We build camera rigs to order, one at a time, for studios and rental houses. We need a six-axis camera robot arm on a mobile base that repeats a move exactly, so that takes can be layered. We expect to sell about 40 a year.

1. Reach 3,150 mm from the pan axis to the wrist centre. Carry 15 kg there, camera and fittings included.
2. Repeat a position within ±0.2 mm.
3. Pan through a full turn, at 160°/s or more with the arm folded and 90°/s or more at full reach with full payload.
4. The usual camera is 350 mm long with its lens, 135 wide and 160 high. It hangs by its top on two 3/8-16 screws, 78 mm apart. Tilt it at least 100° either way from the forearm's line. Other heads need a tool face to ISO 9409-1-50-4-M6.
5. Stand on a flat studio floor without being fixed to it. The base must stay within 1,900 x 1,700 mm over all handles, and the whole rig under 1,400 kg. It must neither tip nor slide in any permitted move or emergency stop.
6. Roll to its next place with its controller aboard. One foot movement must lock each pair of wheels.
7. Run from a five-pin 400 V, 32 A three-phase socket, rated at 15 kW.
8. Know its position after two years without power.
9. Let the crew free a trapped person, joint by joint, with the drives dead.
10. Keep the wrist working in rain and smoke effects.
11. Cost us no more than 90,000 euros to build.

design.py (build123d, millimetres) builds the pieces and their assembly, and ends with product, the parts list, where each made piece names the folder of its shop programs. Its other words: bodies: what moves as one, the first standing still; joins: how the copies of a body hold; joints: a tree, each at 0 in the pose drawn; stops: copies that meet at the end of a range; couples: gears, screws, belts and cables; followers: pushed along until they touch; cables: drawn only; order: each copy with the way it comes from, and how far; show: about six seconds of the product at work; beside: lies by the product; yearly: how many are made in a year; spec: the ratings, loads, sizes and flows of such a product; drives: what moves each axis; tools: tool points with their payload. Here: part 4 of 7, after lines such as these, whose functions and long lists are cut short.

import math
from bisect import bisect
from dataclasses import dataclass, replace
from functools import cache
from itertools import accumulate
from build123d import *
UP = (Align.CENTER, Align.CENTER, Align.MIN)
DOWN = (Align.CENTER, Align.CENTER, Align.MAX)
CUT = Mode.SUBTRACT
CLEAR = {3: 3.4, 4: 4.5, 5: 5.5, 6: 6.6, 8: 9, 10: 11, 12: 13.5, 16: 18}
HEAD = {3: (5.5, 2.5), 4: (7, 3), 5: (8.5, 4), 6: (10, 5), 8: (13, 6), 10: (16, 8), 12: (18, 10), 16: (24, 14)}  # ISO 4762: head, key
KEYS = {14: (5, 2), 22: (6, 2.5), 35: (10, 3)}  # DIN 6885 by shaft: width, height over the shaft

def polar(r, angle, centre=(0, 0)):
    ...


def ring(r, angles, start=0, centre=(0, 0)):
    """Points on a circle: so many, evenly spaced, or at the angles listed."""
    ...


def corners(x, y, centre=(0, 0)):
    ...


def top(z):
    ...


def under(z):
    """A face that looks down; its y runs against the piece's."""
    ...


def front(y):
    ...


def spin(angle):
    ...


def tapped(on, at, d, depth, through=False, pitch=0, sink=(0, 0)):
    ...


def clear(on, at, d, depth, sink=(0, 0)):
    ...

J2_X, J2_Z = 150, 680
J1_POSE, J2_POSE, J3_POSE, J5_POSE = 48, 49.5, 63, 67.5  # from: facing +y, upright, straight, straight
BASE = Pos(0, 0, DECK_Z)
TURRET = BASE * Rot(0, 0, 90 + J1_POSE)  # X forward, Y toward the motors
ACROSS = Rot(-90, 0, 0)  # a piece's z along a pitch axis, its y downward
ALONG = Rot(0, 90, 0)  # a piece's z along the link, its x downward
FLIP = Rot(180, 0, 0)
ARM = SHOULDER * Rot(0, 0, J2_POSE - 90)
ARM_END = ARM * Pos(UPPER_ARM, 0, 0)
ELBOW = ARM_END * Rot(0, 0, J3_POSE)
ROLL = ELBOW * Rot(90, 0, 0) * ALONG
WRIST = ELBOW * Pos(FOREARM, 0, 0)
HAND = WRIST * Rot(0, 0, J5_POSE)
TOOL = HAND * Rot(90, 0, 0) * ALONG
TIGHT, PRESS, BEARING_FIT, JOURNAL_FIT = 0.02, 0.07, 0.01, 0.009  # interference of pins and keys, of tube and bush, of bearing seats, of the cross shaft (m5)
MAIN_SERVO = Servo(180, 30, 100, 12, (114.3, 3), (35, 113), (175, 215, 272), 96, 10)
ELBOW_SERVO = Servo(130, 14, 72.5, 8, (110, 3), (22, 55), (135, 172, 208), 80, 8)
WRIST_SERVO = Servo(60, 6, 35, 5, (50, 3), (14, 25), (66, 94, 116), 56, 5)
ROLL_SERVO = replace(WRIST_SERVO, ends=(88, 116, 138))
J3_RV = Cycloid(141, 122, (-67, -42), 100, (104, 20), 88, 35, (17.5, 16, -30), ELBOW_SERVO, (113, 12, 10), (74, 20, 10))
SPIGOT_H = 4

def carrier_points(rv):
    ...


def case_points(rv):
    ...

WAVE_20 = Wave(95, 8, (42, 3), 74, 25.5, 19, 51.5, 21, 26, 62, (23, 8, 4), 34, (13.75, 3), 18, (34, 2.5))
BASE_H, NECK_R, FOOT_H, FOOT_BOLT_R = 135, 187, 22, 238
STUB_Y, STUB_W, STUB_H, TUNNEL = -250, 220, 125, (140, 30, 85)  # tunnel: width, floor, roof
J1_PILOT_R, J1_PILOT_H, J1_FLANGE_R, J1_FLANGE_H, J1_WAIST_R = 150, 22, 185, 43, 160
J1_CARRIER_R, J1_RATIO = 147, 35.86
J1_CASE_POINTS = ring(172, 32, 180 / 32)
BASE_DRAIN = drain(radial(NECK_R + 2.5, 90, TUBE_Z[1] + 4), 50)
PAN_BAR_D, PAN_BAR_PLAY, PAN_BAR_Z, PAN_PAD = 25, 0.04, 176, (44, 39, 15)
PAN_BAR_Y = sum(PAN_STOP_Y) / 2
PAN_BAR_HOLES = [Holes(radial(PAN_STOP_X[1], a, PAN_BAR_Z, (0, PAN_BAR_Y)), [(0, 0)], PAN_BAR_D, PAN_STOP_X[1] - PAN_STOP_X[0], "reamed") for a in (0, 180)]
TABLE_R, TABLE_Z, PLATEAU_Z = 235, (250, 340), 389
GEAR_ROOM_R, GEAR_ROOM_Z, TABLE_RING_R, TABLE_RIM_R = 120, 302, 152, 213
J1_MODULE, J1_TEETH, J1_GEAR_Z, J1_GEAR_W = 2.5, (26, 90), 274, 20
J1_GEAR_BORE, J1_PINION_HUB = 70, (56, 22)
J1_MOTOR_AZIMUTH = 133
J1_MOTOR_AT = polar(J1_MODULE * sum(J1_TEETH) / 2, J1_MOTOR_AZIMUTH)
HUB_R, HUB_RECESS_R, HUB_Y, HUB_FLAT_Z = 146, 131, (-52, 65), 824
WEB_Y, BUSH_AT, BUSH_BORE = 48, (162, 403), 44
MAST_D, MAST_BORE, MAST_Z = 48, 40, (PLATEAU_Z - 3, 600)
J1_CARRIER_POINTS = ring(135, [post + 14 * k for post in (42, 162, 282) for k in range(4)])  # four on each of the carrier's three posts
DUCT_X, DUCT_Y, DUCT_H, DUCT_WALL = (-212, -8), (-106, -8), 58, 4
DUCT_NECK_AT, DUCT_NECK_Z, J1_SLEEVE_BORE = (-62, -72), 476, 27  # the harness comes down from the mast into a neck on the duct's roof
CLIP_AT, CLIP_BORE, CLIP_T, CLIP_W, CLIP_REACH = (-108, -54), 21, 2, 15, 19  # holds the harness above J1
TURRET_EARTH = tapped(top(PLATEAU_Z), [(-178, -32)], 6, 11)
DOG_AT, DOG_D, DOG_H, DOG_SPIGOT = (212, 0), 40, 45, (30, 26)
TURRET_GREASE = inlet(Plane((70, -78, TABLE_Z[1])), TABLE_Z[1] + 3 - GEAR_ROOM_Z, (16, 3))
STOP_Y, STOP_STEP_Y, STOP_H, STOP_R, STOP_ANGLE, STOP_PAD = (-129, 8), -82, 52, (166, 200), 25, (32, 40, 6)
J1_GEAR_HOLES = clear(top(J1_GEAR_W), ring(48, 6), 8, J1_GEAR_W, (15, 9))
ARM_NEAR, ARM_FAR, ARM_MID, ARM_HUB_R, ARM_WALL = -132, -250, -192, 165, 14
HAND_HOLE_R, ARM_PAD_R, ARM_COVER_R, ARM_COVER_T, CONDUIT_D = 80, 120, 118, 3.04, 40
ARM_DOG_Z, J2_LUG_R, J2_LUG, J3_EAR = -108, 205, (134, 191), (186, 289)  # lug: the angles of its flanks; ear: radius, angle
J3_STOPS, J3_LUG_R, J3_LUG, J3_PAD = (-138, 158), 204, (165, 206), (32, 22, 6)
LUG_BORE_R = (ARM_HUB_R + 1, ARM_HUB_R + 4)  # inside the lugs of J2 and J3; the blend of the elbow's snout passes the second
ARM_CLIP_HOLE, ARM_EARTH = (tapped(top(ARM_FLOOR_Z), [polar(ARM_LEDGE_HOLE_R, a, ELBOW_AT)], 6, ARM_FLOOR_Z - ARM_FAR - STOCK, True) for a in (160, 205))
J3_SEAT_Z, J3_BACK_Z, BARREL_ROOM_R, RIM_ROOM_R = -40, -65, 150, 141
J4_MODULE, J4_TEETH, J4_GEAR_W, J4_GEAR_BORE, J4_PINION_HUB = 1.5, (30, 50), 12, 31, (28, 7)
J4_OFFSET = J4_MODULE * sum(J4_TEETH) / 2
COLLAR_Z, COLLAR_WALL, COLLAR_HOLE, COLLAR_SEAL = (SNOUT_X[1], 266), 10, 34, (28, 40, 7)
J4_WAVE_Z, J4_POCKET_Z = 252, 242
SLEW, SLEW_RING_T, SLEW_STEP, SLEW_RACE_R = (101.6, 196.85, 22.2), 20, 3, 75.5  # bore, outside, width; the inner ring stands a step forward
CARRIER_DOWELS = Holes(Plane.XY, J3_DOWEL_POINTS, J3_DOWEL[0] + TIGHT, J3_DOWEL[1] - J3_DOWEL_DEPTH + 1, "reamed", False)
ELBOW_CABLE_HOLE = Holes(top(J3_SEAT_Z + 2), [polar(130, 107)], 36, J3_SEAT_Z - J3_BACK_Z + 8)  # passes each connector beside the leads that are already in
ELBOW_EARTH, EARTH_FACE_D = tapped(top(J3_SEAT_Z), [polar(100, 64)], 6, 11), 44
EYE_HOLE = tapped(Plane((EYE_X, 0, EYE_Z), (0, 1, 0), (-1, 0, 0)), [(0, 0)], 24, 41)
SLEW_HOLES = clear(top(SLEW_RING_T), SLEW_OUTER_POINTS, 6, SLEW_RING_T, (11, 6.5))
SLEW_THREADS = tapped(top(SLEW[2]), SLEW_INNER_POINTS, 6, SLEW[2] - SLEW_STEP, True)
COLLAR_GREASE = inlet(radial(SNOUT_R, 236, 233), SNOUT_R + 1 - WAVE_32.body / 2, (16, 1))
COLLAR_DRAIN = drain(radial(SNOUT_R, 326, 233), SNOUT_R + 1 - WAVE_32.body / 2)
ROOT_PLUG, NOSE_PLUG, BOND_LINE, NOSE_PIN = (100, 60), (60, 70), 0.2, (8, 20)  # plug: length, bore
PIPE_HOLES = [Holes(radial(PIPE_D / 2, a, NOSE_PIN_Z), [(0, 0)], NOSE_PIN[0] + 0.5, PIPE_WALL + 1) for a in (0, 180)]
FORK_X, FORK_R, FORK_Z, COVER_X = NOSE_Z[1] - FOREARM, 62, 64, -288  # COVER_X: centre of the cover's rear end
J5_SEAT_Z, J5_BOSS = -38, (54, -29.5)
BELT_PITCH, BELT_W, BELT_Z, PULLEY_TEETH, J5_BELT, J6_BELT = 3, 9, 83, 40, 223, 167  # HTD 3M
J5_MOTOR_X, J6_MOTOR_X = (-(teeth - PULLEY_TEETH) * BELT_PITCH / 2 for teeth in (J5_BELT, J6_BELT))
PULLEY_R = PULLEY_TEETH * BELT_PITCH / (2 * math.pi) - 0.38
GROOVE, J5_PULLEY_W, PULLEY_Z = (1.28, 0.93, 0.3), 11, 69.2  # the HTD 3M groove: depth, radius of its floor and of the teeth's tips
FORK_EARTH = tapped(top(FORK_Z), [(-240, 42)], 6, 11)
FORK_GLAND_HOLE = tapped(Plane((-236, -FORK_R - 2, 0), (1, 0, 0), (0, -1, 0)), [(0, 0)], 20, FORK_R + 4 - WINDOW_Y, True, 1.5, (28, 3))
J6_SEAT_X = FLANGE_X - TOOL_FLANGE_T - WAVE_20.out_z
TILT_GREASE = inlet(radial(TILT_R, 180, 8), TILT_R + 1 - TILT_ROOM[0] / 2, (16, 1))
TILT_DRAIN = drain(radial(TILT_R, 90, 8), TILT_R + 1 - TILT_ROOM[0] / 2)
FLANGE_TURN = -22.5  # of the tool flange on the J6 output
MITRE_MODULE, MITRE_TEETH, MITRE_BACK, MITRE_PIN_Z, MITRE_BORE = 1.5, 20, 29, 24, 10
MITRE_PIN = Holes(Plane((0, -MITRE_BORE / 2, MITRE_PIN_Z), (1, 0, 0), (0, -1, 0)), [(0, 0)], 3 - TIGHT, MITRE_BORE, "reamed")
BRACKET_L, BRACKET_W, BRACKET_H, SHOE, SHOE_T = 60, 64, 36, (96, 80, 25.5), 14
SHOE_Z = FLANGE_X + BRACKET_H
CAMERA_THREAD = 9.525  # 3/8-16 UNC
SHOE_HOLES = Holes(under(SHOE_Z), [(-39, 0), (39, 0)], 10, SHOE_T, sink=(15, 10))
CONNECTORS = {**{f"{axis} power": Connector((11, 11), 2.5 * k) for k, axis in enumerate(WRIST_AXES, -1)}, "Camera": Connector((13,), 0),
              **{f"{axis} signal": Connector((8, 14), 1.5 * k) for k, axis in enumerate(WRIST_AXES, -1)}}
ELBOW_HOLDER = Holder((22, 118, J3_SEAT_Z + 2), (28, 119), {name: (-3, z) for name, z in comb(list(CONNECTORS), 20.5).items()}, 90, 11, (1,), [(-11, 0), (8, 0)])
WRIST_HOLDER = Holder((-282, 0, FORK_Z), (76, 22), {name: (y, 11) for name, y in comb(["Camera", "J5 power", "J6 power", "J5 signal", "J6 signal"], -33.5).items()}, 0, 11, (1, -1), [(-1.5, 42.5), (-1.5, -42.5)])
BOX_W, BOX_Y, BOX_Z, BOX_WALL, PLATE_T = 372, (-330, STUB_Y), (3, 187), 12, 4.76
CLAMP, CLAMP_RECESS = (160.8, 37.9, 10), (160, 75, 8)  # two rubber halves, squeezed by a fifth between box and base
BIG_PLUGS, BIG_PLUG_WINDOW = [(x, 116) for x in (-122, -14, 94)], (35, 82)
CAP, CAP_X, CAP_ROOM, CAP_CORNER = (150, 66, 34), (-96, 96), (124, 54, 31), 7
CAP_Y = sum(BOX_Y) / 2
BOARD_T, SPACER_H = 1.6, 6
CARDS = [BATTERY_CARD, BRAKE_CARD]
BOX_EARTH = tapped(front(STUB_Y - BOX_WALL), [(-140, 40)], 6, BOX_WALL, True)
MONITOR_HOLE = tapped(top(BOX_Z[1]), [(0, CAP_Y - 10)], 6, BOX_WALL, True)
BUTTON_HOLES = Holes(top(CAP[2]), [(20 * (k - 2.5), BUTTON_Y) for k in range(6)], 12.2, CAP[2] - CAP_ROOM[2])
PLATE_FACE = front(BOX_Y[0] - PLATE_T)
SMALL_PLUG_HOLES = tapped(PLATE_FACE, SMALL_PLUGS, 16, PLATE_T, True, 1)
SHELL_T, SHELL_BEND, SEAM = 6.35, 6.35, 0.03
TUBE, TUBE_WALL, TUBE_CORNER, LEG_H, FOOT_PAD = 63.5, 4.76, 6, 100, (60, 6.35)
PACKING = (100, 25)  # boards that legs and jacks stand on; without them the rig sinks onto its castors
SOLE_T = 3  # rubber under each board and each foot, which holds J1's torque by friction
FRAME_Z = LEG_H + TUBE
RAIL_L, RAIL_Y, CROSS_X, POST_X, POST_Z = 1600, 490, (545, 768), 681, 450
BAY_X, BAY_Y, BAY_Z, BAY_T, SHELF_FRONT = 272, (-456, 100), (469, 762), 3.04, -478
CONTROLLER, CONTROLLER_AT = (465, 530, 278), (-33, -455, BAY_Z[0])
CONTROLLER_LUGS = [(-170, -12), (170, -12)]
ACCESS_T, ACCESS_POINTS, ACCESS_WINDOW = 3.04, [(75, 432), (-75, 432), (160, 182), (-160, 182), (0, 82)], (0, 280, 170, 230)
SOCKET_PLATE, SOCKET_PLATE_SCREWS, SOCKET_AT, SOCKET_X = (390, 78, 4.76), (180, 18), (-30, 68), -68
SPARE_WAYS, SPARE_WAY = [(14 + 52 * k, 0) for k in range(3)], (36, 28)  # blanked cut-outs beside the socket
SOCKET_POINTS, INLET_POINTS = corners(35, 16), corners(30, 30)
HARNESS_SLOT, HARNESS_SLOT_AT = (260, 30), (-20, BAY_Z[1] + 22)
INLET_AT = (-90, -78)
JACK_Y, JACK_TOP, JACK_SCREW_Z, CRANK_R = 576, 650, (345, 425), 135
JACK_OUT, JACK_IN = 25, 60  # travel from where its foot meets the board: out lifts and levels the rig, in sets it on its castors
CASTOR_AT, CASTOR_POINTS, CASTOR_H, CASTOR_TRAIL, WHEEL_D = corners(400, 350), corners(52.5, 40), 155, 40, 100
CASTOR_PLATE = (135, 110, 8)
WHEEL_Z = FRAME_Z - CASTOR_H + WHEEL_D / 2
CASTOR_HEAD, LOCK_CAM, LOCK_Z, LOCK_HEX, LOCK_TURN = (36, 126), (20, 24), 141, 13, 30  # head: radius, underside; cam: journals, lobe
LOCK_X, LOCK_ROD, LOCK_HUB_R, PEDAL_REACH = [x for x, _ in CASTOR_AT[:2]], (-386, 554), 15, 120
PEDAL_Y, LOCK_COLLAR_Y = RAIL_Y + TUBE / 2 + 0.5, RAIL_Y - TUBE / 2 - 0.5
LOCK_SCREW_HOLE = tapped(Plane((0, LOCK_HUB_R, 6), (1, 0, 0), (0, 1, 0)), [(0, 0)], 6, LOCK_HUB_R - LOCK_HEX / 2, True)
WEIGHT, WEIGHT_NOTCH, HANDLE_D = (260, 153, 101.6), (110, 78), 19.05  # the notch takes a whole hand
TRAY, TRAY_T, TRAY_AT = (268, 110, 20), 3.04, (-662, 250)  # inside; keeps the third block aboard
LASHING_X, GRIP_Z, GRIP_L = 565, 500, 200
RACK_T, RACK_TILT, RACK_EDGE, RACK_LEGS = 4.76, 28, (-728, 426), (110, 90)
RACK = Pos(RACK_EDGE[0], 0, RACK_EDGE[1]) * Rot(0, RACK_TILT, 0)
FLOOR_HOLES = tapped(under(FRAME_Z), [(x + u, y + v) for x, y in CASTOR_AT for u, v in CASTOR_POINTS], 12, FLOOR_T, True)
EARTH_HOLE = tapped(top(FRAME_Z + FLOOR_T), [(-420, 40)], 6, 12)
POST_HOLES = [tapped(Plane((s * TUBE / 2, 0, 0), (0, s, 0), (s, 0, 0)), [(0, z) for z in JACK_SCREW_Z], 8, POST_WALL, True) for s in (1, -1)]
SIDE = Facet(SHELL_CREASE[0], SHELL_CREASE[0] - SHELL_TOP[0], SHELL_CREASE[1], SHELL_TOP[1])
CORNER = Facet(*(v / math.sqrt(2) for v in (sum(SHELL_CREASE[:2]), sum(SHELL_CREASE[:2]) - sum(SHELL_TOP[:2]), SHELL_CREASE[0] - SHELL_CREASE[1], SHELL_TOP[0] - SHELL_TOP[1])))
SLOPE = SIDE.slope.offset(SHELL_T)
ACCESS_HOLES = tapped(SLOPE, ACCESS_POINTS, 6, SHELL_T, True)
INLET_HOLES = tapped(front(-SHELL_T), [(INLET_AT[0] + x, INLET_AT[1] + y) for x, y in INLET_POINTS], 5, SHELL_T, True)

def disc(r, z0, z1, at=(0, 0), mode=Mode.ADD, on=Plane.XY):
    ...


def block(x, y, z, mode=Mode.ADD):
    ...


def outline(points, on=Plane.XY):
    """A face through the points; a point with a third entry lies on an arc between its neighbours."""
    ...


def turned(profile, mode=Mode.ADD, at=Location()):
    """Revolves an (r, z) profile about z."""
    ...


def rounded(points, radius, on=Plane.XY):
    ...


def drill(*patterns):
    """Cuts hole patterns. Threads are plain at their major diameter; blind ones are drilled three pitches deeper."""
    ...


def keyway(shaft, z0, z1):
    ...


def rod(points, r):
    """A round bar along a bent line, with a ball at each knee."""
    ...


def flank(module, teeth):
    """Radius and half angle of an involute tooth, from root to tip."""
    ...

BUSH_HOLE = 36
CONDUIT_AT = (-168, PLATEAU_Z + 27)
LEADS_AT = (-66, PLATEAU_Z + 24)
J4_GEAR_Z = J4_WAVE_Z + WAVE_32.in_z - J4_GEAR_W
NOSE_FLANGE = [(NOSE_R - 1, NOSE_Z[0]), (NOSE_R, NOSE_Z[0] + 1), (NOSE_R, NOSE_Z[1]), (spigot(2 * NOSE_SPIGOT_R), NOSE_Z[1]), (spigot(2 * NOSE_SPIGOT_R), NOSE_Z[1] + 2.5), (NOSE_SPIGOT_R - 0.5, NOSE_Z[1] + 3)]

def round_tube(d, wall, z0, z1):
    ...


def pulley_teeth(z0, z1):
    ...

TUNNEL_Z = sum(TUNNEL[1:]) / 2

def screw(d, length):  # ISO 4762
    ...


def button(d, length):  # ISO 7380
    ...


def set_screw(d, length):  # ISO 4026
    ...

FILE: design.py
def make_button_body():
    with BuildPart() as body:
        turned([(0, -18), (5, -18), (5, -12), (6, -12), (6, 0), (7, 0), (7, 0.7), (6.2, 1.5), (4.6, 1.5), (4.6, -2.6), (0, -2.6)])
        for x in (-2.5, 2.5):  # tabs
            block((x - 0.25, x + 0.25), (-1.1, 1.1), (-23, -18))
    return body.part


def make_button_plunger():
    with BuildPart() as plunger:
        disc(4.5, -1, 1.8)
    return plunger.part


BUTTON_NUT_THREAD = tapped(top(CAP_ROOM[2] - CAP[2]), [(0, 0)], 12, 3, True, 0.75)


def make_button_nut():
    with BuildPart() as nut:
        with BuildSketch(BUTTON_NUT_THREAD.on):
            RegularPolygon(7, 6, major_radius=False)
        extrude(amount=-BUTTON_NUT_THREAD.depth)
        drill(BUTTON_NUT_THREAD)
    return nut.part


@cache
def grommet(wall):
    """For a 36 mm hole; z = 0 is the wall's outer face."""
    r = BUSH_HOLE / 2
    with BuildPart() as part:
        turned([(13, -wall - 2), (r + 1, -wall - 2), (r + 1, -wall), (r, -wall), (r, 0), (r + 1, 0), (r + 1, 2), (13, 2)])
    return part.part


SLEEVE_L = 12


@cache
def harness_sleeve(hole, bore):
    """Slit rubber sleeve that grips the harness."""
    r = hole / 2
    ribs = [p for z in (-10, -5) for p in ((r, z - 1.5), (r + 0.4, z), (r, z))]
    with BuildPart() as part:
        turned([(bore / 2, -SLEEVE_L), (r, -SLEEVE_L), *ribs, (r, 0), (r + 1, 0), (r + 1, 1.5), (bore / 2, 1.5)])
    return part.part


def make_harness_clip():  # DIN 3016, rubber lined; the harness runs along x
    r = CLIP_BORE / 2 + CLIP_T
    with BuildPart() as clip:
        disc(r, -CLIP_W / 2, CLIP_W / 2, (0, r), on=Plane.YZ)
        block((-CLIP_W / 2, CLIP_W / 2), (-1, CLIP_REACH), (0, CLIP_T))
        disc(CLIP_W / 2, 0, CLIP_T, (0, CLIP_REACH))
        disc(CLIP_BORE / 2, -CLIP_W, CLIP_W, (0, r), CUT, Plane.YZ)
        drill(clear(top(CLIP_T), [(0, CLIP_REACH)], 6, CLIP_T))
    return clip.part


def make_edge_trim():  # round the harness's slot; z = 0 is the panel's outer face
    with BuildPart() as trim:
        for grow, z0, z1, mode in ((0, -SHELL_T, 0, Mode.ADD), (4, 0, 1, Mode.ADD), (4, -SHELL_T - 1, -SHELL_T, Mode.ADD), (-2, -SHELL_T - 1, 1, CUT)):
            with BuildSketch(top(z0)):
                SlotOverall(HARNESS_SLOT[0] + grow, HARNESS_SLOT[1] + grow)
            extrude(amount=z1 - z0, mode=mode)
    return trim.part


def make_earth_lug():  # DIN 46234
    with BuildPart() as terminal:
        disc(5.5, 0, 1)
        block((-3, 3), (-12, 0), (0, 1))
        block((-3, 3), (-20, -11), (0, 6))
        disc(3.25, 0, 1, mode=CUT)
    return terminal.part


def make_grease_nipple():  # DIN 71412 A
    with BuildPart() as nipple:
        turned([(0, -5), (3, -5), (3, 0), (4, 0), (4, 3), (2.3, 3.5), (2.3, 5), (3.25, 6.5), (2, 8.5), (0, 8.5)])
    return nipple.part


@cache
def gland(thread, bore, body, height, length):
    with BuildPart() as part:
        turned([(bore / 2, -length), (thread / 2, -length), (thread / 2, 0), (body / 2, 0), (body / 2, 0.7 * height), (0.36 * body, height), (bore / 2, height)])
    return part.part


@cache
def conduit_fitting(wall):
    """Snaps into a 40 mm hole; z = 0 is the wall's outer face."""
    r = CONDUIT_D / 2
    with BuildPart() as part:
        turned([(17.5, -wall - 4), (r - 0.5, -wall - 4), (r + 0.6, -wall), (r, -wall), (r, 0), (r + 4, 0), (r + 4, 22), (r + 1, 28), (17.5, 28)])
    return part.part


# ================================================================ bought drives
def servo_section(m, z, notch):
    with BuildSketch(top(z)) as sketch:
        Rectangle(m.side, m.side)
        Circle(m.side * 0.645, mode=Mode.INTERSECT)
        if notch:
            with PolarLocations(m.bolt_r + 1.5 * m.screw, 4, 45):
                RectangleRounded(5 * m.screw, 2.4 * m.screw, m.screw, mode=CUT)
    return sketch.sketch


def screw_heads(points, z, d):
    """Of the screws that hold a bought unit together"""
    head, key = HEAD[d]
    for point in points:
        disc(head / 2, z, z + d, point)
        disc(key / 2, z + d / 2, z + d, point, CUT)


MOTOR_SOCKET_AT = (ELBOW_SERVO.side / 2 + 20, ELBOW_SERVO.ends[0] - 13)


@cache
def servo_stator(m):
    with BuildPart() as case:
        extrude(servo_section(m, 0, False), m.flange)
        extrude(servo_section(m, m.flange, True), m.ends[0] - m.flange)
        disc(m.pilot[0] / 2 - 0.02, -m.pilot[1], 0)
        disc(m.shaft[0] / 2 + 0.2, -m.pilot[1], m.ends[0], mode=CUT)
        disc(0.27 * m.side + 0.6, m.flange + 2, m.ends[0], mode=CUT)
        drill(clear(top(m.flange), ring(m.bolt_r, 4, 45), m.screw, m.flange))
        if m is MAIN_SERVO:  # terminal box and its lid
            block((m.side / 2, m.side / 2 + 18), (-70, 70), (34, 68))
            block((m.side / 2, m.side / 2 + 34), (-70, 70), (68, 202))
            block((m.side / 2 + 0.5, m.side / 2 + 35), (-71, 71), (202, 256))
        else:
            block((m.side / 2, m.side / 2 + 10), (-11, 11), (m.ends[0] - 24, m.ends[0] - 2))
        if m is ELBOW_SERVO:
            x, z = MOTOR_SOCKET_AT
            block((x - 10, x + 10), (-10, 10), (z - 10, z + 10))
            disc(7, z - 10, z - 1, (x, 0), CUT)
    return case.part


def shaft_end_hole(m):
    return tapped(under(-m.shaft[1]), [(0, 0)], m.end_thread, 2.4 * m.end_thread, True)


@cache
def servo_rotor(m):
    d, length = m.shaft
    width, height = KEYS[d]
    with BuildPart() as rotor:
        disc(d / 2, -length, m.ends[1] + 10)
        disc(0.27 * m.side, m.flange + 3, m.ends[0] - 1)
        block((0, d / 2 + height), (-width / 2, width / 2), (-length + 1, -m.pilot[1] - 1 if d < 30 else -55))
        drill(shaft_end_hole(m))
    return rotor.part


@cache
def servo_brake(m):
    with BuildPart() as brake:
        extrude(servo_section(m, m.ends[0], True), m.ends[1] - m.ends[0])
        disc(0.55 * m.side, m.ends[0], m.ends[1], mode=Mode.INTERSECT)
        chamfer(brake.faces().sort_by(Axis.Z)[-1].edges(), m.side / 120)
        disc(m.shaft[0] / 2 + 0.2, m.ends[0], m.ends[1], mode=CUT)
        if m is MAIN_SERVO:
            screw_heads(ring(78, 4, 30), m.ends[1], 6)
    return brake.part


@cache
def servo_encoder(m):
    r, z0, z1 = m.encoder_d / 2, m.ends[1], m.ends[2]
    with BuildPart() as encoder:
        disc(r, z0, z1)
        fillet(encoder.edges().sort_by(Axis.Z)[-1], r / 8)
        if m is MAIN_SERVO:  # the lead's outlet
            block((-18, 18), (0, r + 34), (z0, z1 - 18))
            extrude(rounded(ring(r + 18, 6), 8, top(z0)), 6)  # the cap's foot
            screw_heads(ring(r + 9, 3), z0 + 6, 4)
        disc(m.shaft[0] / 2 + 0.5, z0, z0 + 11, mode=CUT)
    return encoder.part


def make_motor_plug():  # round and keyed; it locks into the J3 motor's angled socket from below
    x, z = MOTOR_SOCKET_AT
    with BuildPart() as plug:
        turned([(0, z - 2), (6.9, z - 2), (6.9, z - 10), (10, z - 10), (10, z - 28), (7, z - 36), (0, z - 36)], at=Pos(x, 0, 0))
    return plug.part


def o_ring_groove(r, z):
    turned([(r - 2.4, z - 2), (r + 1, z - 2), (r + 1, z + 2), (r - 2.4, z + 2)], CUT)


def cycloid_case(rv):
    (z0, z1), (pilot, length), bore = rv.flange_z, rv.pilot, rv.carrier_r + 0.3
    with BuildPart() as case:
        turned([(0, z0 - length + 4), (0, z0 - length), (pilot - 1, z0 - length), (pilot - 0.02, z0 - length + 1), (pilot - 0.02, z0), (rv.flange_r, z0), (rv.flange_r, z1 - 1), (rv.flange_r - 1, z1), (rv.body_r, z1), (rv.body_r, -5), (bore - 5, -5), (bore - 5, -12), (bore, -12), (bore, z0 - length + 4)])
        o_ring_groove(pilot, z0 - 10)
        for point in ring(65, 2, 90):  # grease inlet and outlet, reached behind the arm's cover
            disc(6, z0 - length - 5, z0 - length, point)
        drill(clear(top(z1), case_points(rv), rv.case_bolts[2], z1 - z0))
    return case.part


def carrier_holes(rv):
    return tapped(Plane.XY, carrier_points(rv), rv.carrier_bolts[2], 2 * rv.carrier_bolts[2] + 2)


def cycloid_carrier(rv):
    low = rv.flange_z[0] - rv.pilot[1] + 4.5
    with BuildPart() as carrier:
        turned([(rv.sleeve[0] + 0.3, low), (rv.carrier_r, low), (rv.carrier_r, -12.3), (rv.carrier_r - 5, -12.3), (rv.carrier_r - 5, 0), (rv.spigot_r - 0.02, 0), (rv.spigot_r - 0.02, SPIGOT_H - 0.5), (rv.spigot_r - 0.5, SPIGOT_H), (rv.sleeve[0] + 0.3, SPIGOT_H)])
        drill(carrier_holes(rv), *[CARRIER_DOWELS] * (rv is J3_RV))
    return carrier.part


def input_screw_hole(rv):
    low, d = rv.flange_z[0] - rv.pilot[1] + 4.5, rv.motor.end_thread
    return clear(under(low), [(0, 0)], d, rv.sleeve[2] - low, (HEAD[d][0] + 2, rv.sleeve[2] - low - 15))


def cycloid_input(rv):
    (r, high, floor), low = rv.sleeve, input_screw_hole(rv).on.origin.Z
    with BuildPart() as gear:
        turned([(0, low), (r - 1, low), (r, low + 2), (r, high), (0, high)])
        keyway(rv.motor.shaft[0], floor, high)
        drill(input_screw_hole(rv))
    return gear.part


J1_TOP = TABLE_Z[0] - BASE_H
J1_THREADS = tapped(top(J1_TOP), J1_CARRIER_POINTS, 12, 24)
J1_SLEEVE_THREADS = tapped(top(J1_GEAR_Z - BASE_H), J1_GEAR_HOLES.at, 8, 14, True)

def make_j1_case():
    with BuildPart() as case:
        turned([(125.3, -J1_PILOT_H), (J1_PILOT_R - 1, -J1_PILOT_H), (J1_PILOT_R - 0.02, 1 - J1_PILOT_H), (J1_PILOT_R - 0.02, 0), (J1_FLANGE_R, 0), (J1_FLANGE_R, J1_FLANGE_H - 1), (J1_FLANGE_R - 1, J1_FLANGE_H),
                (J1_WAIST_R, J1_FLANGE_H), (J1_WAIST_R, J1_TOP - 5), (J1_CARRIER_R + 0.3, J1_TOP - 5), (J1_CARRIER_R + 0.3, 20), (125.3, 20)])
        o_ring_groove(J1_PILOT_R, -10)
        drill(clear(top(J1_FLANGE_H), J1_CASE_POINTS, 10, J1_FLANGE_H))
    return case.part


def make_j1_carrier():
    r = GEAR_ROOM_R - 0.02
    with BuildPart() as carrier:
        turned([(45.3, -28), (135, -28), (135, -J1_PILOT_H - 0.3), (125, -J1_PILOT_H - 0.3), (125, 20.3), (J1_CARRIER_R, 20.3), (J1_CARRIER_R, J1_TOP), (r, J1_TOP), (r, J1_TOP + 4.5), (r - 0.5, J1_TOP + 5), (45.3, J1_TOP + 5)])
        drill(J1_THREADS)
    return carrier.part


def make_j1_sleeve():
    z = J1_GEAR_Z - BASE_H
    with BuildPart() as part:
        turned([(29, -10), (45, -10), (45, z - 14), (60, z - 14), (60, z), (J1_GEAR_BORE / 2 - 0.02, z), (J1_GEAR_BORE / 2 - 0.02, z + 6), (29, z + 6)])
        drill(J1_SLEEVE_THREADS)
    return part.part


def wave_threads(w):
    (r, count, d), (in_r, in_d) = w.out_bolts, w.in_bolts
    return tapped(top(w.out_z), ring(r, count), d, 1.5 * d, True), tapped(under(w.in_z), ring(in_r, 6), in_d, 1.5 * in_d, True)


@cache
def wave_housing(w):
    r = w.body / 2 - 0.02
    with BuildPart() as case:
        turned([(w.shaft / 2 + 0.45, -w.depth), (r - 0.8, -w.depth), (r, 0.8 - w.depth), (r, 0), (w.od / 2, 0), (w.od / 2, w.flange), (r, w.flange), (r, w.nose - 0.8), (r - 0.8, w.nose),
                (w.out_d / 2 + 0.45, w.nose), (w.out_d / 2 + 0.45, 10.3), (w.out_d / 2 + 3, 10.3), (w.out_d / 2 + 3, 2), (w.shaft / 2 + 0.45, 2)])
        drill(clear(top(w.flange), ring(w.flange_bolts[0], 12), w.flange_bolts[1], w.flange))
    return case.part


@cache
def wave_output(w):
    with BuildPart() as output:
        turned([(w.shaft / 2 + 0.45, 2.3), (w.out_d / 2 + 2.5, 2.3), (w.out_d / 2 + 2.5, 10), (w.out_d / 2, 10), (w.out_d / 2, w.out_z - 0.5), (w.out_d / 2 - 0.5, w.out_z), (w.shaft / 2 + 0.45, w.out_z)])
        if w.pilot[1]:
            r, high = w.pilot[0] / 2 - 0.02, w.out_z + w.pilot[1]
            turned([(w.shaft / 2 + 0.45, w.out_z), (r, w.out_z), (r, high - 0.5), (r - 0.5, high), (w.shaft / 2 + 0.45, high)])
        drill(wave_threads(w)[0])
    return output.part


@cache
def wave_input(w):
    with BuildPart() as shaft:
        turned([(w.bore / 2, w.in_z), (w.in_d / 2, w.in_z), (w.in_d / 2, -w.depth - 0.4), (w.shaft / 2, -w.depth - 0.4), (w.shaft / 2, w.out_z + 1), (w.bore / 2, w.out_z + 1)])
        if w.journal:
            turned([(w.bore / 2, w.out_z + 1), ((w.journal[0] + BEARING_FIT) / 2, w.out_z + 1), ((w.journal[0] + BEARING_FIT) / 2, w.out_z + 1 + w.journal[2]), (w.bore / 2, w.out_z + 1 + w.journal[2])])
        drill(wave_threads(w)[1])
    return shaft.part


def raceway(r):
    middle = (SLEW_STEP + SLEW_RING_T) / 2
    return [(r, middle + 4), (r + 4, middle), (r, middle - 4)]


def make_slew_outer_ring():
    with BuildPart() as outer:
        turned([(SLEW_RACE_R, 0), (SLEW[1] / 2, 0), (SLEW[1] / 2, SLEW_RING_T), (SLEW_RACE_R, SLEW_RING_T), *raceway(SLEW_RACE_R)])
        drill(SLEW_HOLES)
    return outer.part


def make_slew_inner_ring():
    r = SLEW_RACE_R - 0.1
    with BuildPart() as inner:
        turned([(SLEW[0] / 2, SLEW_STEP), (r, SLEW_STEP), *raceway(r)[::-1], (r, SLEW[2]), (SLEW[0] / 2, SLEW[2])])
        drill(SLEW_THREADS)
    return inner.part


PULLEY_SCREW_HOLE = tapped(Plane((13, 0, 3.75), (0, 1, 0), (1, 0, 0)), [(0, 0)], 4, 5, True)


def make_pulley():
    with BuildPart() as pulley:
        pulley_teeth(8.7, 19)
        disc(13, 0, 7.5)
        disc(21.5, 7.5, 8.7)
        disc(21.5, 19, 20.2)
        keyway(WRIST_SERVO.shaft[0], 0, 21)
        drill(PULLEY_SCREW_HOLE)
    return pulley.part


def make_belt(teeth):
    """In place round two equal pulleys: one on the origin, the other toward -x."""
    span, pitch_r = (teeth - PULLEY_TEETH) * BELT_PITCH / 2, PULLEY_TEETH * BELT_PITCH / (2 * math.pi)
    wrap = math.pi * pitch_r

    def along(s, r):
        s %= teeth * BELT_PITCH
        if s < span:
            return -s, r
        if s < span + wrap:
            return polar(r, 90 + math.degrees((s - span) / pitch_r), (-span, 0))
        return (s - 2 * span - wrap, -r) if s < 2 * span + wrap else polar(r, 270 + math.degrees((s - 2 * span - wrap) / pitch_r))

    land, back = PULLEY_R + 0.02, pitch_r + 0.8
    inside = [p for k in range(teeth) for s in [k * BELT_PITCH] for p in (along(s - 0.85, land), (*along(s, land - 1.17), "arc"), along(s + 0.85, land))]
    with BuildPart() as belt:
        extrude(outline([(0, -back), (back, 0, "arc"), (0, back), (-span, back), (-span - back, 0, "arc"), (-span, -back)], top(-BELT_W / 2)), BELT_W)
        extrude(outline(inside, top(-BELT_W / 2)), BELT_W, mode=CUT)
    return belt.part


def make_mitre_gear():
    """The cones' apex is the origin, the hub points to +z."""
    r, s = MITRE_MODULE * MITRE_TEETH / 2, math.sqrt(0.5)
    virtual = MITRE_TEETH / s
    side = [(at - r / s, at * math.radians(half) - 0.03) for at, half in flank(MITRE_MODULE, virtual)]
    side = [(side[0][0] - 0.5, side[0][1]), *side]
    heel = [Vector(r + h * s, sign * w, r - h * s) for sign, run in ((-1, side), (1, side[::-1])) for h, w in run]
    tooth = Solid.make_loft([Wire.make_polygon([p * f for p in heel]) for f in (0.73, 1)], ruled=True)
    root = (r + side[1][0] * s, r - side[1][0] * s)
    with BuildPart() as gear:
        turned([(MITRE_BORE / 2, 0.72 * root[1]), (0.72 * root[0], 0.72 * root[1]), (1.01 * root[0], 1.01 * root[1]), (11, 20), (11, MITRE_BACK - 0.6), (7.2, MITRE_BACK - 0.6), (7.2, MITRE_BACK), (MITRE_BORE / 2, MITRE_BACK)])
        with PolarLocations(0, MITRE_TEETH):
            add(tooth)
        disc(1.5, -15, 15, mode=CUT, on=MITRE_PIN.on.offset(-MITRE_BORE / 2))
    return gear.part


# ================================================================ other bought units
def make_jack_tube():
    """The bracket reaches toward +y and straddles a post."""
    post, w = JACK_Y - RAIL_Y, TUBE / 2
    with BuildPart() as jack:
        turned([(22.6, 190), (25.4, 190), (25.4, JACK_TOP), (8.2, JACK_TOP), (8.2, JACK_TOP - 8), (22.6, JACK_TOP - 8)])
        turned([(25.4, 125), (27.5, 125), (27.5, 196), (25.4, 196)])
        block((-16, 16), (23, post - w - 5), (335, 435))
        block((-w - 5, w + 5), (post - w - 6, post + 18), (322, 448))
        block((-w, w), (post - w, post + 30), (300, 460), CUT)
        block((-3, 3), (-23.5, -20.5), (320, 330))  # pin that runs in the leg's groove
        for z in JACK_SCREW_Z:
            disc(CLEAR[8] / 2, -50, 50, (post, z), CUT, Plane.YZ)
    return jack.part


JACK_FOOT_R = 48


def make_jack_sole():
    return round_tube(2 * JACK_FOOT_R, 0, PACKING[1], PACKING[1] + SOLE_T)


def make_jack_leg():
    z = PACKING[1] + SOLE_T
    with BuildPart() as leg:
        turned([(0, z), (JACK_FOOT_R, z), (JACK_FOOT_R, z + 5), (22.3, z + 10), (22.3, 500), (8.1, 500), (8.1, 470), (18, 470), (18, z + 10), (0, z + 10)])
        block((-3.3, 3.3), (-24, -20.2), (320 - JACK_IN, 330 + JACK_OUT), CUT)
    return leg.part


def make_jack_crank():
    with BuildPart() as crank:
        disc(8, 220, JACK_TOP + 18)
        disc(14, JACK_TOP - 14, JACK_TOP - 8.2)
        disc(13, JACK_TOP + 0.2, JACK_TOP + 18)
        rod([(0, 0, JACK_TOP + 10), (CRANK_R, 0, JACK_TOP + 10), (CRANK_R, 0, JACK_TOP + 42)], 5)
        disc(6.5, JACK_TOP + 40, JACK_TOP + 44, (CRANK_R, 0))  # the knob spins under this head
    return crank.part


def make_jack_knob():
    with BuildPart() as knob:
        turned([(5.05, 0), (9, 0), (10, 13), (26, 18), (30, 25, "arc"), (25, 32), (0, 36), (0, 18), (6.6, 18), (6.6, 13.9), (5.05, 13.9)])
        with Locations(*ring(35, 5)):
            Cylinder(10, 40, align=UP, mode=CUT)
    return knob.part


def make_castor_plate():
    (length, width, t), (r, low) = CASTOR_PLATE, CASTOR_HEAD
    with BuildPart() as plate:
        extrude(rounded(corners(length / 2, width / 2), 12, top(FRAME_Z - t)), t)
        turned([(0, low - 16), (18, low - 16), (18, low - 13), (12, low - 13), (12, low), (r, low), (r, FRAME_Z - t), (0, FRAME_Z - t)])  # head and king pin
        for d, half in zip(LOCK_CAM, (r, 10.1)):
            disc(d / 2 + 0.05, -half, half, (0, LOCK_Z), CUT, Plane.XZ)
        drill(clear(top(FRAME_Z), CASTOR_POINTS, 12, t))
    return plate.part


def hexagon(key, z0, z1, mode=Mode.ADD):
    with BuildSketch(top(z0)) as sketch:
        RegularPolygon(key / 2, 6, major_radius=False)
    extrude(sketch.sketch, z1 - z0, mode=mode)


def make_castor_cam():
    """It clicks into either end of its turn. Its detent, and the plunger that it presses down the king pin, lie inside the head"""
    half = CASTOR_HEAD[0] - 2
    with BuildPart() as cam:
        disc(LOCK_CAM[0] / 2, -half, half)
        disc(LOCK_CAM[1] / 2, -10, 10)
        hexagon(LOCK_HEX + 0.1, -half, half, CUT)
    return cam.part


def make_lock_rod():
    with BuildPart() as bar:
        hexagon(LOCK_HEX, *LOCK_ROD)
    return bar.part


def lock_hub(length):
    disc(LOCK_HUB_R, 0, length)
    hexagon(LOCK_HEX + 0.1, 0, length, CUT)
    drill(LOCK_SCREW_HOLE)


def make_lock_collar():
    with BuildPart() as collar:
        lock_hub(12)
    return collar.part


def make_lock_pedal():
    """One tread locks, the other frees."""
    with BuildPart() as pedal:
        block((-PEDAL_REACH, PEDAL_REACH), (-8, 8), (18, 28))
        for side in (1, -1):
            extrude(rounded(corners(25, 26, (side * (PEDAL_REACH - 25), 34)), 6, front(-8)), 5)
        lock_hub(30)
    return pedal.part


def make_castor_fork():
    """The wheel trails toward -x."""
    crown = CASTOR_HEAD[1] - 12.9
    with BuildPart() as fork:
        disc(42, crown, CASTOR_HEAD[1] - 0.1)
        for y in (-25.5, 30.5):
            extrude(outline([(-CASTOR_TRAIL - 20, WHEEL_Z), (-CASTOR_TRAIL - 14, WHEEL_Z - 16), (-CASTOR_TRAIL + 16, WHEEL_Z - 16), (26, crown), (-27, crown)], front(y)), 5)
        disc(10, -30.5, 30.5, (-CASTOR_TRAIL, WHEEL_Z), on=Plane.XZ)
        disc(12.1, crown, FRAME_Z, mode=CUT)
    return fork.part


def make_castor_wheel():
    r = WHEEL_D / 2
    with BuildPart() as wheel:
        turned([(10.1, -25.3), (26, -25.3), (26, -14), (r - 18, -14), (r - 18, -25), (r - 4, -25), (r, -21), (r, 21), (r - 4, 25), (r - 18, 25), (r - 18, 14), (26, 14), (26, 25.3), (10.1, 25.3)])
    return wheel.part


# The controller's origin is the middle of its front edge, on the shelf
PANEL_X, PANEL_Z, FILTER_X, FILTER_Z = (-100, 232.5), (152, 278), (5, 225), (42, 140)
VENT = [(-198, 42), (-82, 42), (-82, 110)]
BREAKER_AT, STOP_AT, KEY_AT, PENDANT_PLUG_AT = (134, 190), (178, 250), (114, 258), (-216, 225)


def make_controller():
    w, d, h = CONTROLLER
    with BuildPart() as cabinet:
        block((-w / 2, w / 2), (0, d), (30, h))
        block((-w / 2 + 2, w / 2 - 2), (10, d - 2), (32, h - 2), CUT)
        for x, y in CONTROLLER_LUGS:
            block((x - 15, x + 15), (0, d), (0, 30))
            block((x - 15, x + 15), (y - 9, 0), (0, 4))
        drill(clear(top(4), CONTROLLER_LUGS, 6, 4))
        block(PANEL_X, (-1, 6), PANEL_Z, CUT)
        block(FILTER_X, (-1, 6), FILTER_Z, CUT)
        extrude(outline(VENT, front(6)), 7, mode=CUT)
        block((-150, 150), (d - 3, d), (60, 200), CUT)  # rear outlets
    return cabinet.part


def make_controller_panel():
    with BuildPart() as panel:
        block(PANEL_X, (-4, 6), PANEL_Z)
        block((96, 98), (-5, -3), PANEL_Z, CUT)
        disc(7, 4, 10, (STOP_AT[0] - 36, STOP_AT[1] + 8), on=Plane.XZ)
    return panel.part


def make_controller_filter():
    with BuildPart() as grille:
        block(FILTER_X, (2, 6), FILTER_Z)
        with Locations((sum(FILTER_X) / 2, 2, sum(FILTER_Z) / 2)), GridLocations(10, 0, 21, 1):
            Box(4, 4, FILTER_Z[1] - FILTER_Z[0] - 10, mode=CUT)
        block((FILTER_X[0] + 60, FILTER_X[0] + 66), (0, 4), FILTER_Z)  # rib
    return grille.part


def make_controller_vent():
    with BuildPart() as vent:
        extrude(outline(VENT, front(6)), 4)
    return vent.part


def make_breaker():
    with BuildPart() as breaker:
        block((-15, 15), (-8, 0), (-28, 28))
        block((-11, 11), (-18, -8), (-4, 8))
    return breaker.part


def make_pendant_plug():  # an angled hood; its lead leaves downward
    with BuildPart() as hood:
        extrude(rounded(corners(14, 30), 5), 36)
        chamfer(hood.faces().sort_by(Axis.Z)[-1].edges(), 4)
        disc(8, 28, 46, (0, 20), on=Plane.XZ)
    return hood.part


def make_key_switch():
    with BuildPart() as switch:
        disc(9, 0, 5)
        block((-1, 1), (-9, 9), (5, 22))
    return switch.part


def make_stop_button():
    with BuildPart() as knob:
        turned([(0, 0), (11, 0), (11, 10), (19, 12), (19, 19), (14, 23), (0, 24)])
    return knob.part


def make_amplifiers():  # six servo amplifiers, rectifier and safety unit, and behind them the battery of the brake release
    with BuildPart() as rack:
        block((-210, 210), (60, 470), (32, 40))
        with Locations((0, 300, 40)), GridLocations(66, 0, 6, 1):
            Box(52, 240, 190, align=UP)
        block((-200, 200), (70, 150), (40, 170))
        block((10, 204), (424, 467), (40, 92))
    return rack.part


def make_big_socket():
    """Heavy-duty connector of size 16B; z = 0 is the panel's face."""
    with BuildPart() as socket:
        Box(45, 115, 4, align=UP)
        extrude(rounded(corners(21.5, 46), 4), 28)
        Box(33, 78, 12, align=DOWN)
        for side in (1, -1):  # locking levers
            block((side * 21.5, side * 25), (-34, 34), (14, 24))
        drill(clear(top(4), corners(16, 51.5), 4, 4))
    return socket.part


def make_big_plug():
    with BuildPart() as plug:
        loft([rounded(corners(21.5, 46), 4, top(28)), rounded(corners(20, 44), 6, top(84)), rounded(corners(18, 26), 8, top(100))], ruled=True)
        turned([(0, 100), (17, 100), (17, 116), (13, 124), (0, 124)])
    return plug.part


def make_small_plug():
    with BuildPart() as plug:
        turned([(0, -12), (8, -12), (8, 0), (12, 0), (12, 4), (10, 4), (10, 10), (12.5, 10), (12.5, 24), (9, 26), (8, 42), (0, 42)])
    return plug.part


def make_service_socket():
    with BuildPart() as socket:
        Box(80, 43, 3, align=UP)
        extrude(rounded(corners(30, 20), 4), 30)
        Box(48, 28, 14, align=DOWN)
        for side in (1, -1):
            block((-26, 26), (side * 20, side * 30), (16, 22))
        drill(clear(top(3), SOCKET_POINTS, 4, 3))
    return socket.part


def make_socket_blank():
    """z = 0 is the plate's face; two barbs catch behind the plate."""
    (w, h), t = (v / 2 - 0.1 for v in SPARE_WAY), SOCKET_PLATE[2]
    barb = [(w - 1, -t - 4), (w + 0.5, -t - 0.1), (w - 1, -t - 0.1)]
    with BuildPart() as blank:
        extrude(rounded(corners(w + 4, h + 4), 3), 1.5)
        extrude(rounded(corners(w, h), 2), -t - 4)
        extrude(rounded(corners(w - 1.2, h - 1.2), 1), -t - 4, mode=CUT)
        for side in (1, -1):
            extrude(outline([(side * x, z) for x, z in barb], Plane.XZ), 5, both=True)
    return blank.part


COUPLER = Plane((0, 0, 44), (0, 1, 0), (1, 0, 0.3)).location


def make_mains_inlet():
    with BuildPart() as inlet:
        extrude(rounded(corners(37.5, 37.5), 6), 5)
        disc(27, -20, 0)
        disc(32, 5, 66)
        turned([(0, 0), (24, 0), (24, 48), (33, 50), (33, 72), (28, 76), (26, 130), (18, 136), (17, 165), (0, 165)], at=COUPLER)
        drill(clear(top(5), INLET_POINTS, 5, 5))
    return inlet.part


MONITOR = Plane((205, -100, 16), (1, 0, 0), (0, -math.sin(math.radians(48)), math.cos(math.radians(48))))


def make_monitor_arm():
    with BuildPart() as arm:
        disc(3, -9, 0)
        disc(13, 0, 44)
        rod([(0, 0, 40), (0, -4, 52), (115, -62, 66), (200, -70, 62), (200, -70, 36)], 6)
        rod([(115, -62, 66), (115, -62, 92), (78, -62, 120)], 4)
        add(MONITOR.location * Pos(0, 0, -22) * Solid.make_box(150, 92, 22, Plane((-75, -46, 0))), mode=CUT)
    return arm.part


def make_monitor():
    with BuildPart() as monitor:
        extrude(rounded(corners(75, 46), 5, top(-22)), 22)
        Box(124, 70, 1.5, align=DOWN, mode=CUT)
    return monitor.part


def make_screen():
    with BuildPart() as screen:
        Box(124, 70, 1.5, align=DOWN)
    return screen.part


def make_video_unit():
    with BuildPart() as unit:
        extrude(rounded(corners(68, 24), 8), 92)
        block((-36, 40), (-27, -21), (0, 92))
        for z in (26, 66):
            disc(6, 68, 82, (0, z), on=Plane.YZ)
    return unit.part


def make_pendant():
    with BuildPart() as pendant:
        extrude(rounded([(-60, -150), (60, -150), (62, -10), (82, 20), (82, 150), (-82, 150), (-82, 20), (-62, -10)], 14), 52)
        chamfer(pendant.faces().sort_by(Axis.Z)[-1].edges(), 5)
        block((-62, 62), (20, 104), (50, 53), CUT)
        with Locations((0, -75, 52)), GridLocations(20, 20, 5, 6):
            Box(14, 14, 2, align=UP)
    return pendant.part


CAMERA_THREADS = tapped(under(0), SHOE_HOLES.at, CAMERA_THREAD, 13, True, 25.4 / 16)


def make_camera():
    """It hangs by its top plate, z = 0; the lens looks toward -x."""
    with BuildPart() as camera:
        extrude(rounded(corners(74, 66), 12), 160)
        chamfer(camera.faces().sort_by(Axis.Z)[-1].edges(), 8)
        block((74, 122), (-46, 46), (18, 146))
        turned([(0, 74), (42, 74), (42, 98), (50, 104), (50, 130), (53, 130), (53, 160), (50, 160), (50, 200), (57, 206), (57, 222), (48, 222), (44, 212), (0, 216)], at=Plane((0, 0, 80), z_dir=(-1, 0, 0)).location)
        drill(CAMERA_THREADS)
    return camera.part


# ================================================================ places
J1_UNIT = BASE * Pos(0, 0, BASE_H)
J1_CARRIER = TURRET * Pos(0, 0, BASE_H)
J1_WHEEL = TURRET * spin(J1_MOTOR_AZIMUTH)
J1_AXIS = TURRET * Pos(*J1_MOTOR_AT, 0)
J1_MOTOR = J1_AXIS * Pos(0, 0, PLATEAU_Z) * spin(90)
J1_PHASE = J1_MOTOR_AZIMUTH + 180 + 180 / J1_TEETH[0]
J1_PINION_AT = J1_AXIS * Pos(0, 0, J1_GEAR_Z - 2) * spin(J1_PHASE)
J2_UNIT = Pos(0, 0, HUB_Y[0])
J3_UNIT = Pos(0, 0, J3_BACK_Z)
J3_MOTOR = ELBOW * Pos(0, 0, J3_SEAT_Z) * spin(90)
J4_UNIT = ROLL * Pos(0, 0, J4_WAVE_Z)
J4_GEAR_AT = ROLL * Pos(0, 0, J4_GEAR_Z)
J4_MOTOR = ROLL * Pos(-J4_OFFSET, 0, COLLAR_Z[0]) * FLIP
J4_ROTOR = J4_MOTOR * spin(180 / J4_TEETH[0])
J4_PINION_AT = J4_ROTOR * Pos(0, 0, -ROLL_SERVO.shaft[1])
SLEW_AT = ROLL * Pos(0, 0, COLLAR_Z[1])
J5_UNIT = Pos(0, 0, J5_SEAT_Z - WAVE_20.flange)
J6_UNIT = TOOL * Pos(0, 0, J6_SEAT_X)
SIDES = [WRIST, WRIST * FLIP]  # the J6 belt's side, the J5 belt's side
DRIVES = [side * Pos(x, 0, 0) for side, x in zip(SIDES, (J6_MOTOR_X, J5_MOTOR_X))]
J6_MOTOR, J5_MOTOR = (at * Pos(0, 0, FORK_Z) * turn for at, turn in zip(DRIVES, (Rot(0, 180, 0), FLIP)))  # their leads leave toward each other
HALF_TOOTH = spin(180 / PULLEY_TEETH)
WRIST_MOTORS = [J5_MOTOR, J6_MOTOR]
WRIST_ROTORS = [at * HALF_TOOTH * Pos(0, 0, FORK_Z) * FLIP for at in DRIVES[::-1]]
PULLEYS = [at * Pos(0, 0, PULLEY_Z) for at in (DRIVES[1] * HALF_TOOTH, DRIVES[0] * HALF_TOOTH, WRIST)]
J5_PULLEY_AT = WRIST * J5_UNIT * Pos(0, 0, WAVE_20.in_z)
STEM_AT = TOOL * spin((J5_POSE + 180 / MITRE_TEETH) % (360 / MITRE_TEETH))  # in mesh with the cross shaft's gear
MITRES = [WRIST, STEM_AT]
FLANGE_AT = TOOL * spin(FLANGE_TURN)
CAMERA_AT = FLANGE_AT * Pos(0, 0, SHOE_Z + SHOE_T)
ARM_COVERS = [at * Pos(0, 0, ARM_FAR) * FLIP for at in (ARM, ARM_END)]
EYE_AT = ELBOW * EYE_HOLE.seats()[0]
BUSH_PLACE = TURRET * Pos(BUSH_AT[0], WEB_Y, BUSH_AT[1]) * ACROSS
CONDUIT_ENDS = [TURRET * front(DUCT_Y[0]).location * Pos(*CONDUIT_AT), ARM_COVERS[0] * Pos(0, 0, ARM_COVER_T)]
LEADS_OUT = TURRET * Pos(DUCT_X[1], *LEADS_AT) * ALONG
GLAND_AT = WRIST * FORK_GLAND_HOLE.seats()[0]
CAPS = [BASE * Pos(x, CAP_Y, BOX_Z[1]) for x in CAP_X]
BOARDS = [BASE * Pos(*card.at, BOX_Z[1] + SPACER_H) for card in CARDS]
BUTTONS = [CAPS[1] * at for at in BUTTON_HOLES.seats()]
PAN_BAR_AT = BASE * Pos(0, PAN_BAR_Y, PAN_BAR_Z) * ALONG
PAN_PADS = [BASE * h.on.offset(-h.depth - PAN_PAD[2]).location for h in PAN_BAR_HOLES]
DOG_PLACE = TURRET * Pos(*DOG_AT, TABLE_Z[0]) * FLIP
STOP_PADS = [TURRET * Pos(J2_X, (STOP_Y[0] + STOP_STEP_Y) / 2, J2_Z) * Rot(0, s * STOP_ANGLE, 0) * Pos(0, 0, sum(STOP_R) / 2) * Rot(0, s * 90, 0) for s in (1, -1)]
J3_PADS = [ARM_END * spin(flank) * Pos(LUG_BORE_R[1] + 0.5 + J3_PAD[0] / 2, 0, ARM_DOG_Z - J3_PAD[1] / 2) * Rot(turn, 0, 0) for flank, turn in zip(J3_LUG, (90, -90))]
ARM_CLIP = ARM * ARM_CLIP_HOLE.seats()[0] * spin(235) * Pos(0, -CLIP_REACH)
HOLDERS = [ELBOW * Pos(*ELBOW_HOLDER.at), WRIST * Pos(*WRIST_HOLDER.at)]
CONNECTOR_AT = {name: [at * holder.place(name) for at, holder in zip(HOLDERS, (ELBOW_HOLDER, WRIST_HOLDER)) if name in holder.slots] for name in CONNECTORS}  # at the elbow, at the wrist
WRIST_COVERS = [side * Pos(0, 0, FORK_Z) for side in SIDES]
BIG_PLUG_AT = [BASE * PLATE_FACE.location * Pos(*p) for p in BIG_PLUGS]
SMALL_PLUG_AT = [BASE * at for at in SMALL_PLUG_HOLES.seats()]
MONITOR_ARM = BASE * MONITOR_HOLE.seats()[0]
MONITOR_AT = MONITOR_ARM * MONITOR.location
ACCESS_SIDES = [SIDE.place(turn) for turn in (-90, 90, 180)]
SOCKET_PLATE_AT = SIDE.place(0) * SLOPE.location * Pos(*SOCKET_AT)
SERVICE_AT = SOCKET_PLATE_AT * Pos(SOCKET_X, 0, SOCKET_PLATE[2])
INLET_PLACE = ACCESS_SIDES[0] * INLET_HOLES.on.location * Pos(*INLET_AT)
CABINET = Pos(*CONTROLLER_AT)
VIDEO_AT = Pos(195, -424, BAY_Z[1])
PENDANT_AT = Pos(1080, -820, 0) * spin(-60)
POSTS = corners(POST_X, RAIL_Y)
LEGS = corners(CROSS_X[1], RAIL_Y)
BOARDS_UNDER = corners(CROSS_X[1] + 15, RAIL_Y) + corners(POST_X, JACK_Y)
GRIP_AT = CORNER.place(225) * CORNER.slope.offset(SHELL_T).location * Pos(0, CORNER.up_slope(GRIP_Z))

TUBE_ENDS = [Pos(*p, POST_Z) for p in POSTS] + [Pos(x, y, LEG_H + TUBE / 2) * Rot(0, math.copysign(90, x), 0) for x, y in corners(RAIL_L / 2, RAIL_Y)]
CASTORS = [Pos(*p) for p in CASTOR_AT]
WHEELS = [at * Pos(-CASTOR_TRAIL, 0, WHEEL_Z) * ACROSS for at in CASTORS]
LOCKS = [Pos(x, 0, LOCK_Z) * ACROSS for x in LOCK_X]
CAMS = [at * Pos(0, 0, LOCK_Z) * ACROSS for at in CASTORS]
PEDALS, LOCK_COLLARS = ([at * Pos(0, 0, y) for at in LOCKS] for y in (PEDAL_Y, LOCK_COLLAR_Y - 12))
TRIM_AT = SIDE.place(0) * SLOPE.location * Pos(HARNESS_SLOT_AT[0], SIDE.up_slope(HARNESS_SLOT_AT[1]))
CLAMP_HALVES = [BASE * Pos(0, STUB_Y - CLAMP[2] / 2, TUNNEL_Z) * Rot(turn, 0, 0) for turn in (90, -90)]
J1_SLEEVES = [TURRET * Pos(0, 0, MAST_Z[1]), TURRET * Pos(*DUCT_NECK_AT, DUCT_NECK_Z)]
J3_SLEEVE = ELBOW * ELBOW_CABLE_HOLE.seats()[0]
NOSE_PINS = [ROLL * h.seats(-NOSE_PIN[1] - 0.5)[0] for h in PIPE_HOLES]
NOSE_SLEEVE = ROLL * Pos(0, 0, NOSE_FLANGE[-1][1])
NIPPLES = [frame * port[1].seats()[0] for frame, port in ((TURRET, TURRET_GREASE), (HAND, TILT_GREASE), (ROLL, COLLAR_GREASE))]
DRAINS = [frame * port[1].seats(-1)[0] for frame, port in ((BASE, BASE_DRAIN), (HAND, TILT_DRAIN), (ROLL, COLLAR_DRAIN))]
# Earth terminals, on faces left bare of paint: floor plate, connector box, turret, upper arm, elbow, wrist fork
EARTHS = [frame * hole.seats()[0] * spin(turn) for frame, hole, turn in (
    (Location(), EARTH_HOLE, 0), (BASE, BOX_EARTH, 180), (TURRET, TURRET_EARTH, 90), (ARM, ARM_EARTH, 225), (ELBOW, ELBOW_EARTH, 270), (WRIST, FORK_EARTH, -90))]
JACKS = [Pos(x, y, 0) * spin(180 * (y > 0)) for x, y in corners(POST_X, JACK_Y)]
CRANKS = [Pos(x, y, 0) * spin(-20) for x, y in corners(POST_X, JACK_Y)]
KNOBS = [crank * Pos(CRANK_R, 0, JACK_TOP + 26) for crank in CRANKS]
STAND = Rot(90, 90, 0)  # a ballast block upright, its length along y
WEIGHTS = [RACK * Pos(RACK_LEGS[0] - RACK_T - WEIGHT[2], y, 0) * STAND for y in (255, -245)] + [Pos(*TRAY_AT, FRAME_Z) * Pos(0, WEIGHT[2] / 2, TRAY_T) * Rot(90, 0, 0)]


def servo_screws(m):
    return [Pos(*p, m.flange) for p in ring(m.bolt_r, 4, 45)]


def wave_screws(w):
    return [Pos(*p, w.flange) for p in ring(w.flange_bolts[0], 12)]


def placed(frames, seats):
    return [frame * at for frame in (frames if isinstance(frames, list) else [frames]) for at in seats]


# Screws by name: kind, thread, length, and where each head bears. On the arm they are of class 12.9, tightened as 8.8 where their heads or their threads bear on aluminium.
# Every thread takes medium locking compound, which also seals those that reach a grease room; the joint faces of those rooms take liquid gasket.
SCREWS = {
    "Castor screw": (screw, 12, 30, FLOOR_HOLES.seats(CASTOR_PLATE[2])),
    "Lock screw": (set_screw, 6, 8, placed(PEDALS + LOCK_COLLARS, LOCK_SCREW_HOLE.seats(8 - LOCK_SCREW_HOLE.depth))),
    "Jack screw": (screw, 8, 16, placed([Pos(x, y, 0) for x, y in POSTS], [at for h in POST_HOLES for at in h.seats(5)])),
    "Access screw": (button, 6, 10, placed(ACCESS_SIDES, ACCESS_HOLES.seats(ACCESS_T))),
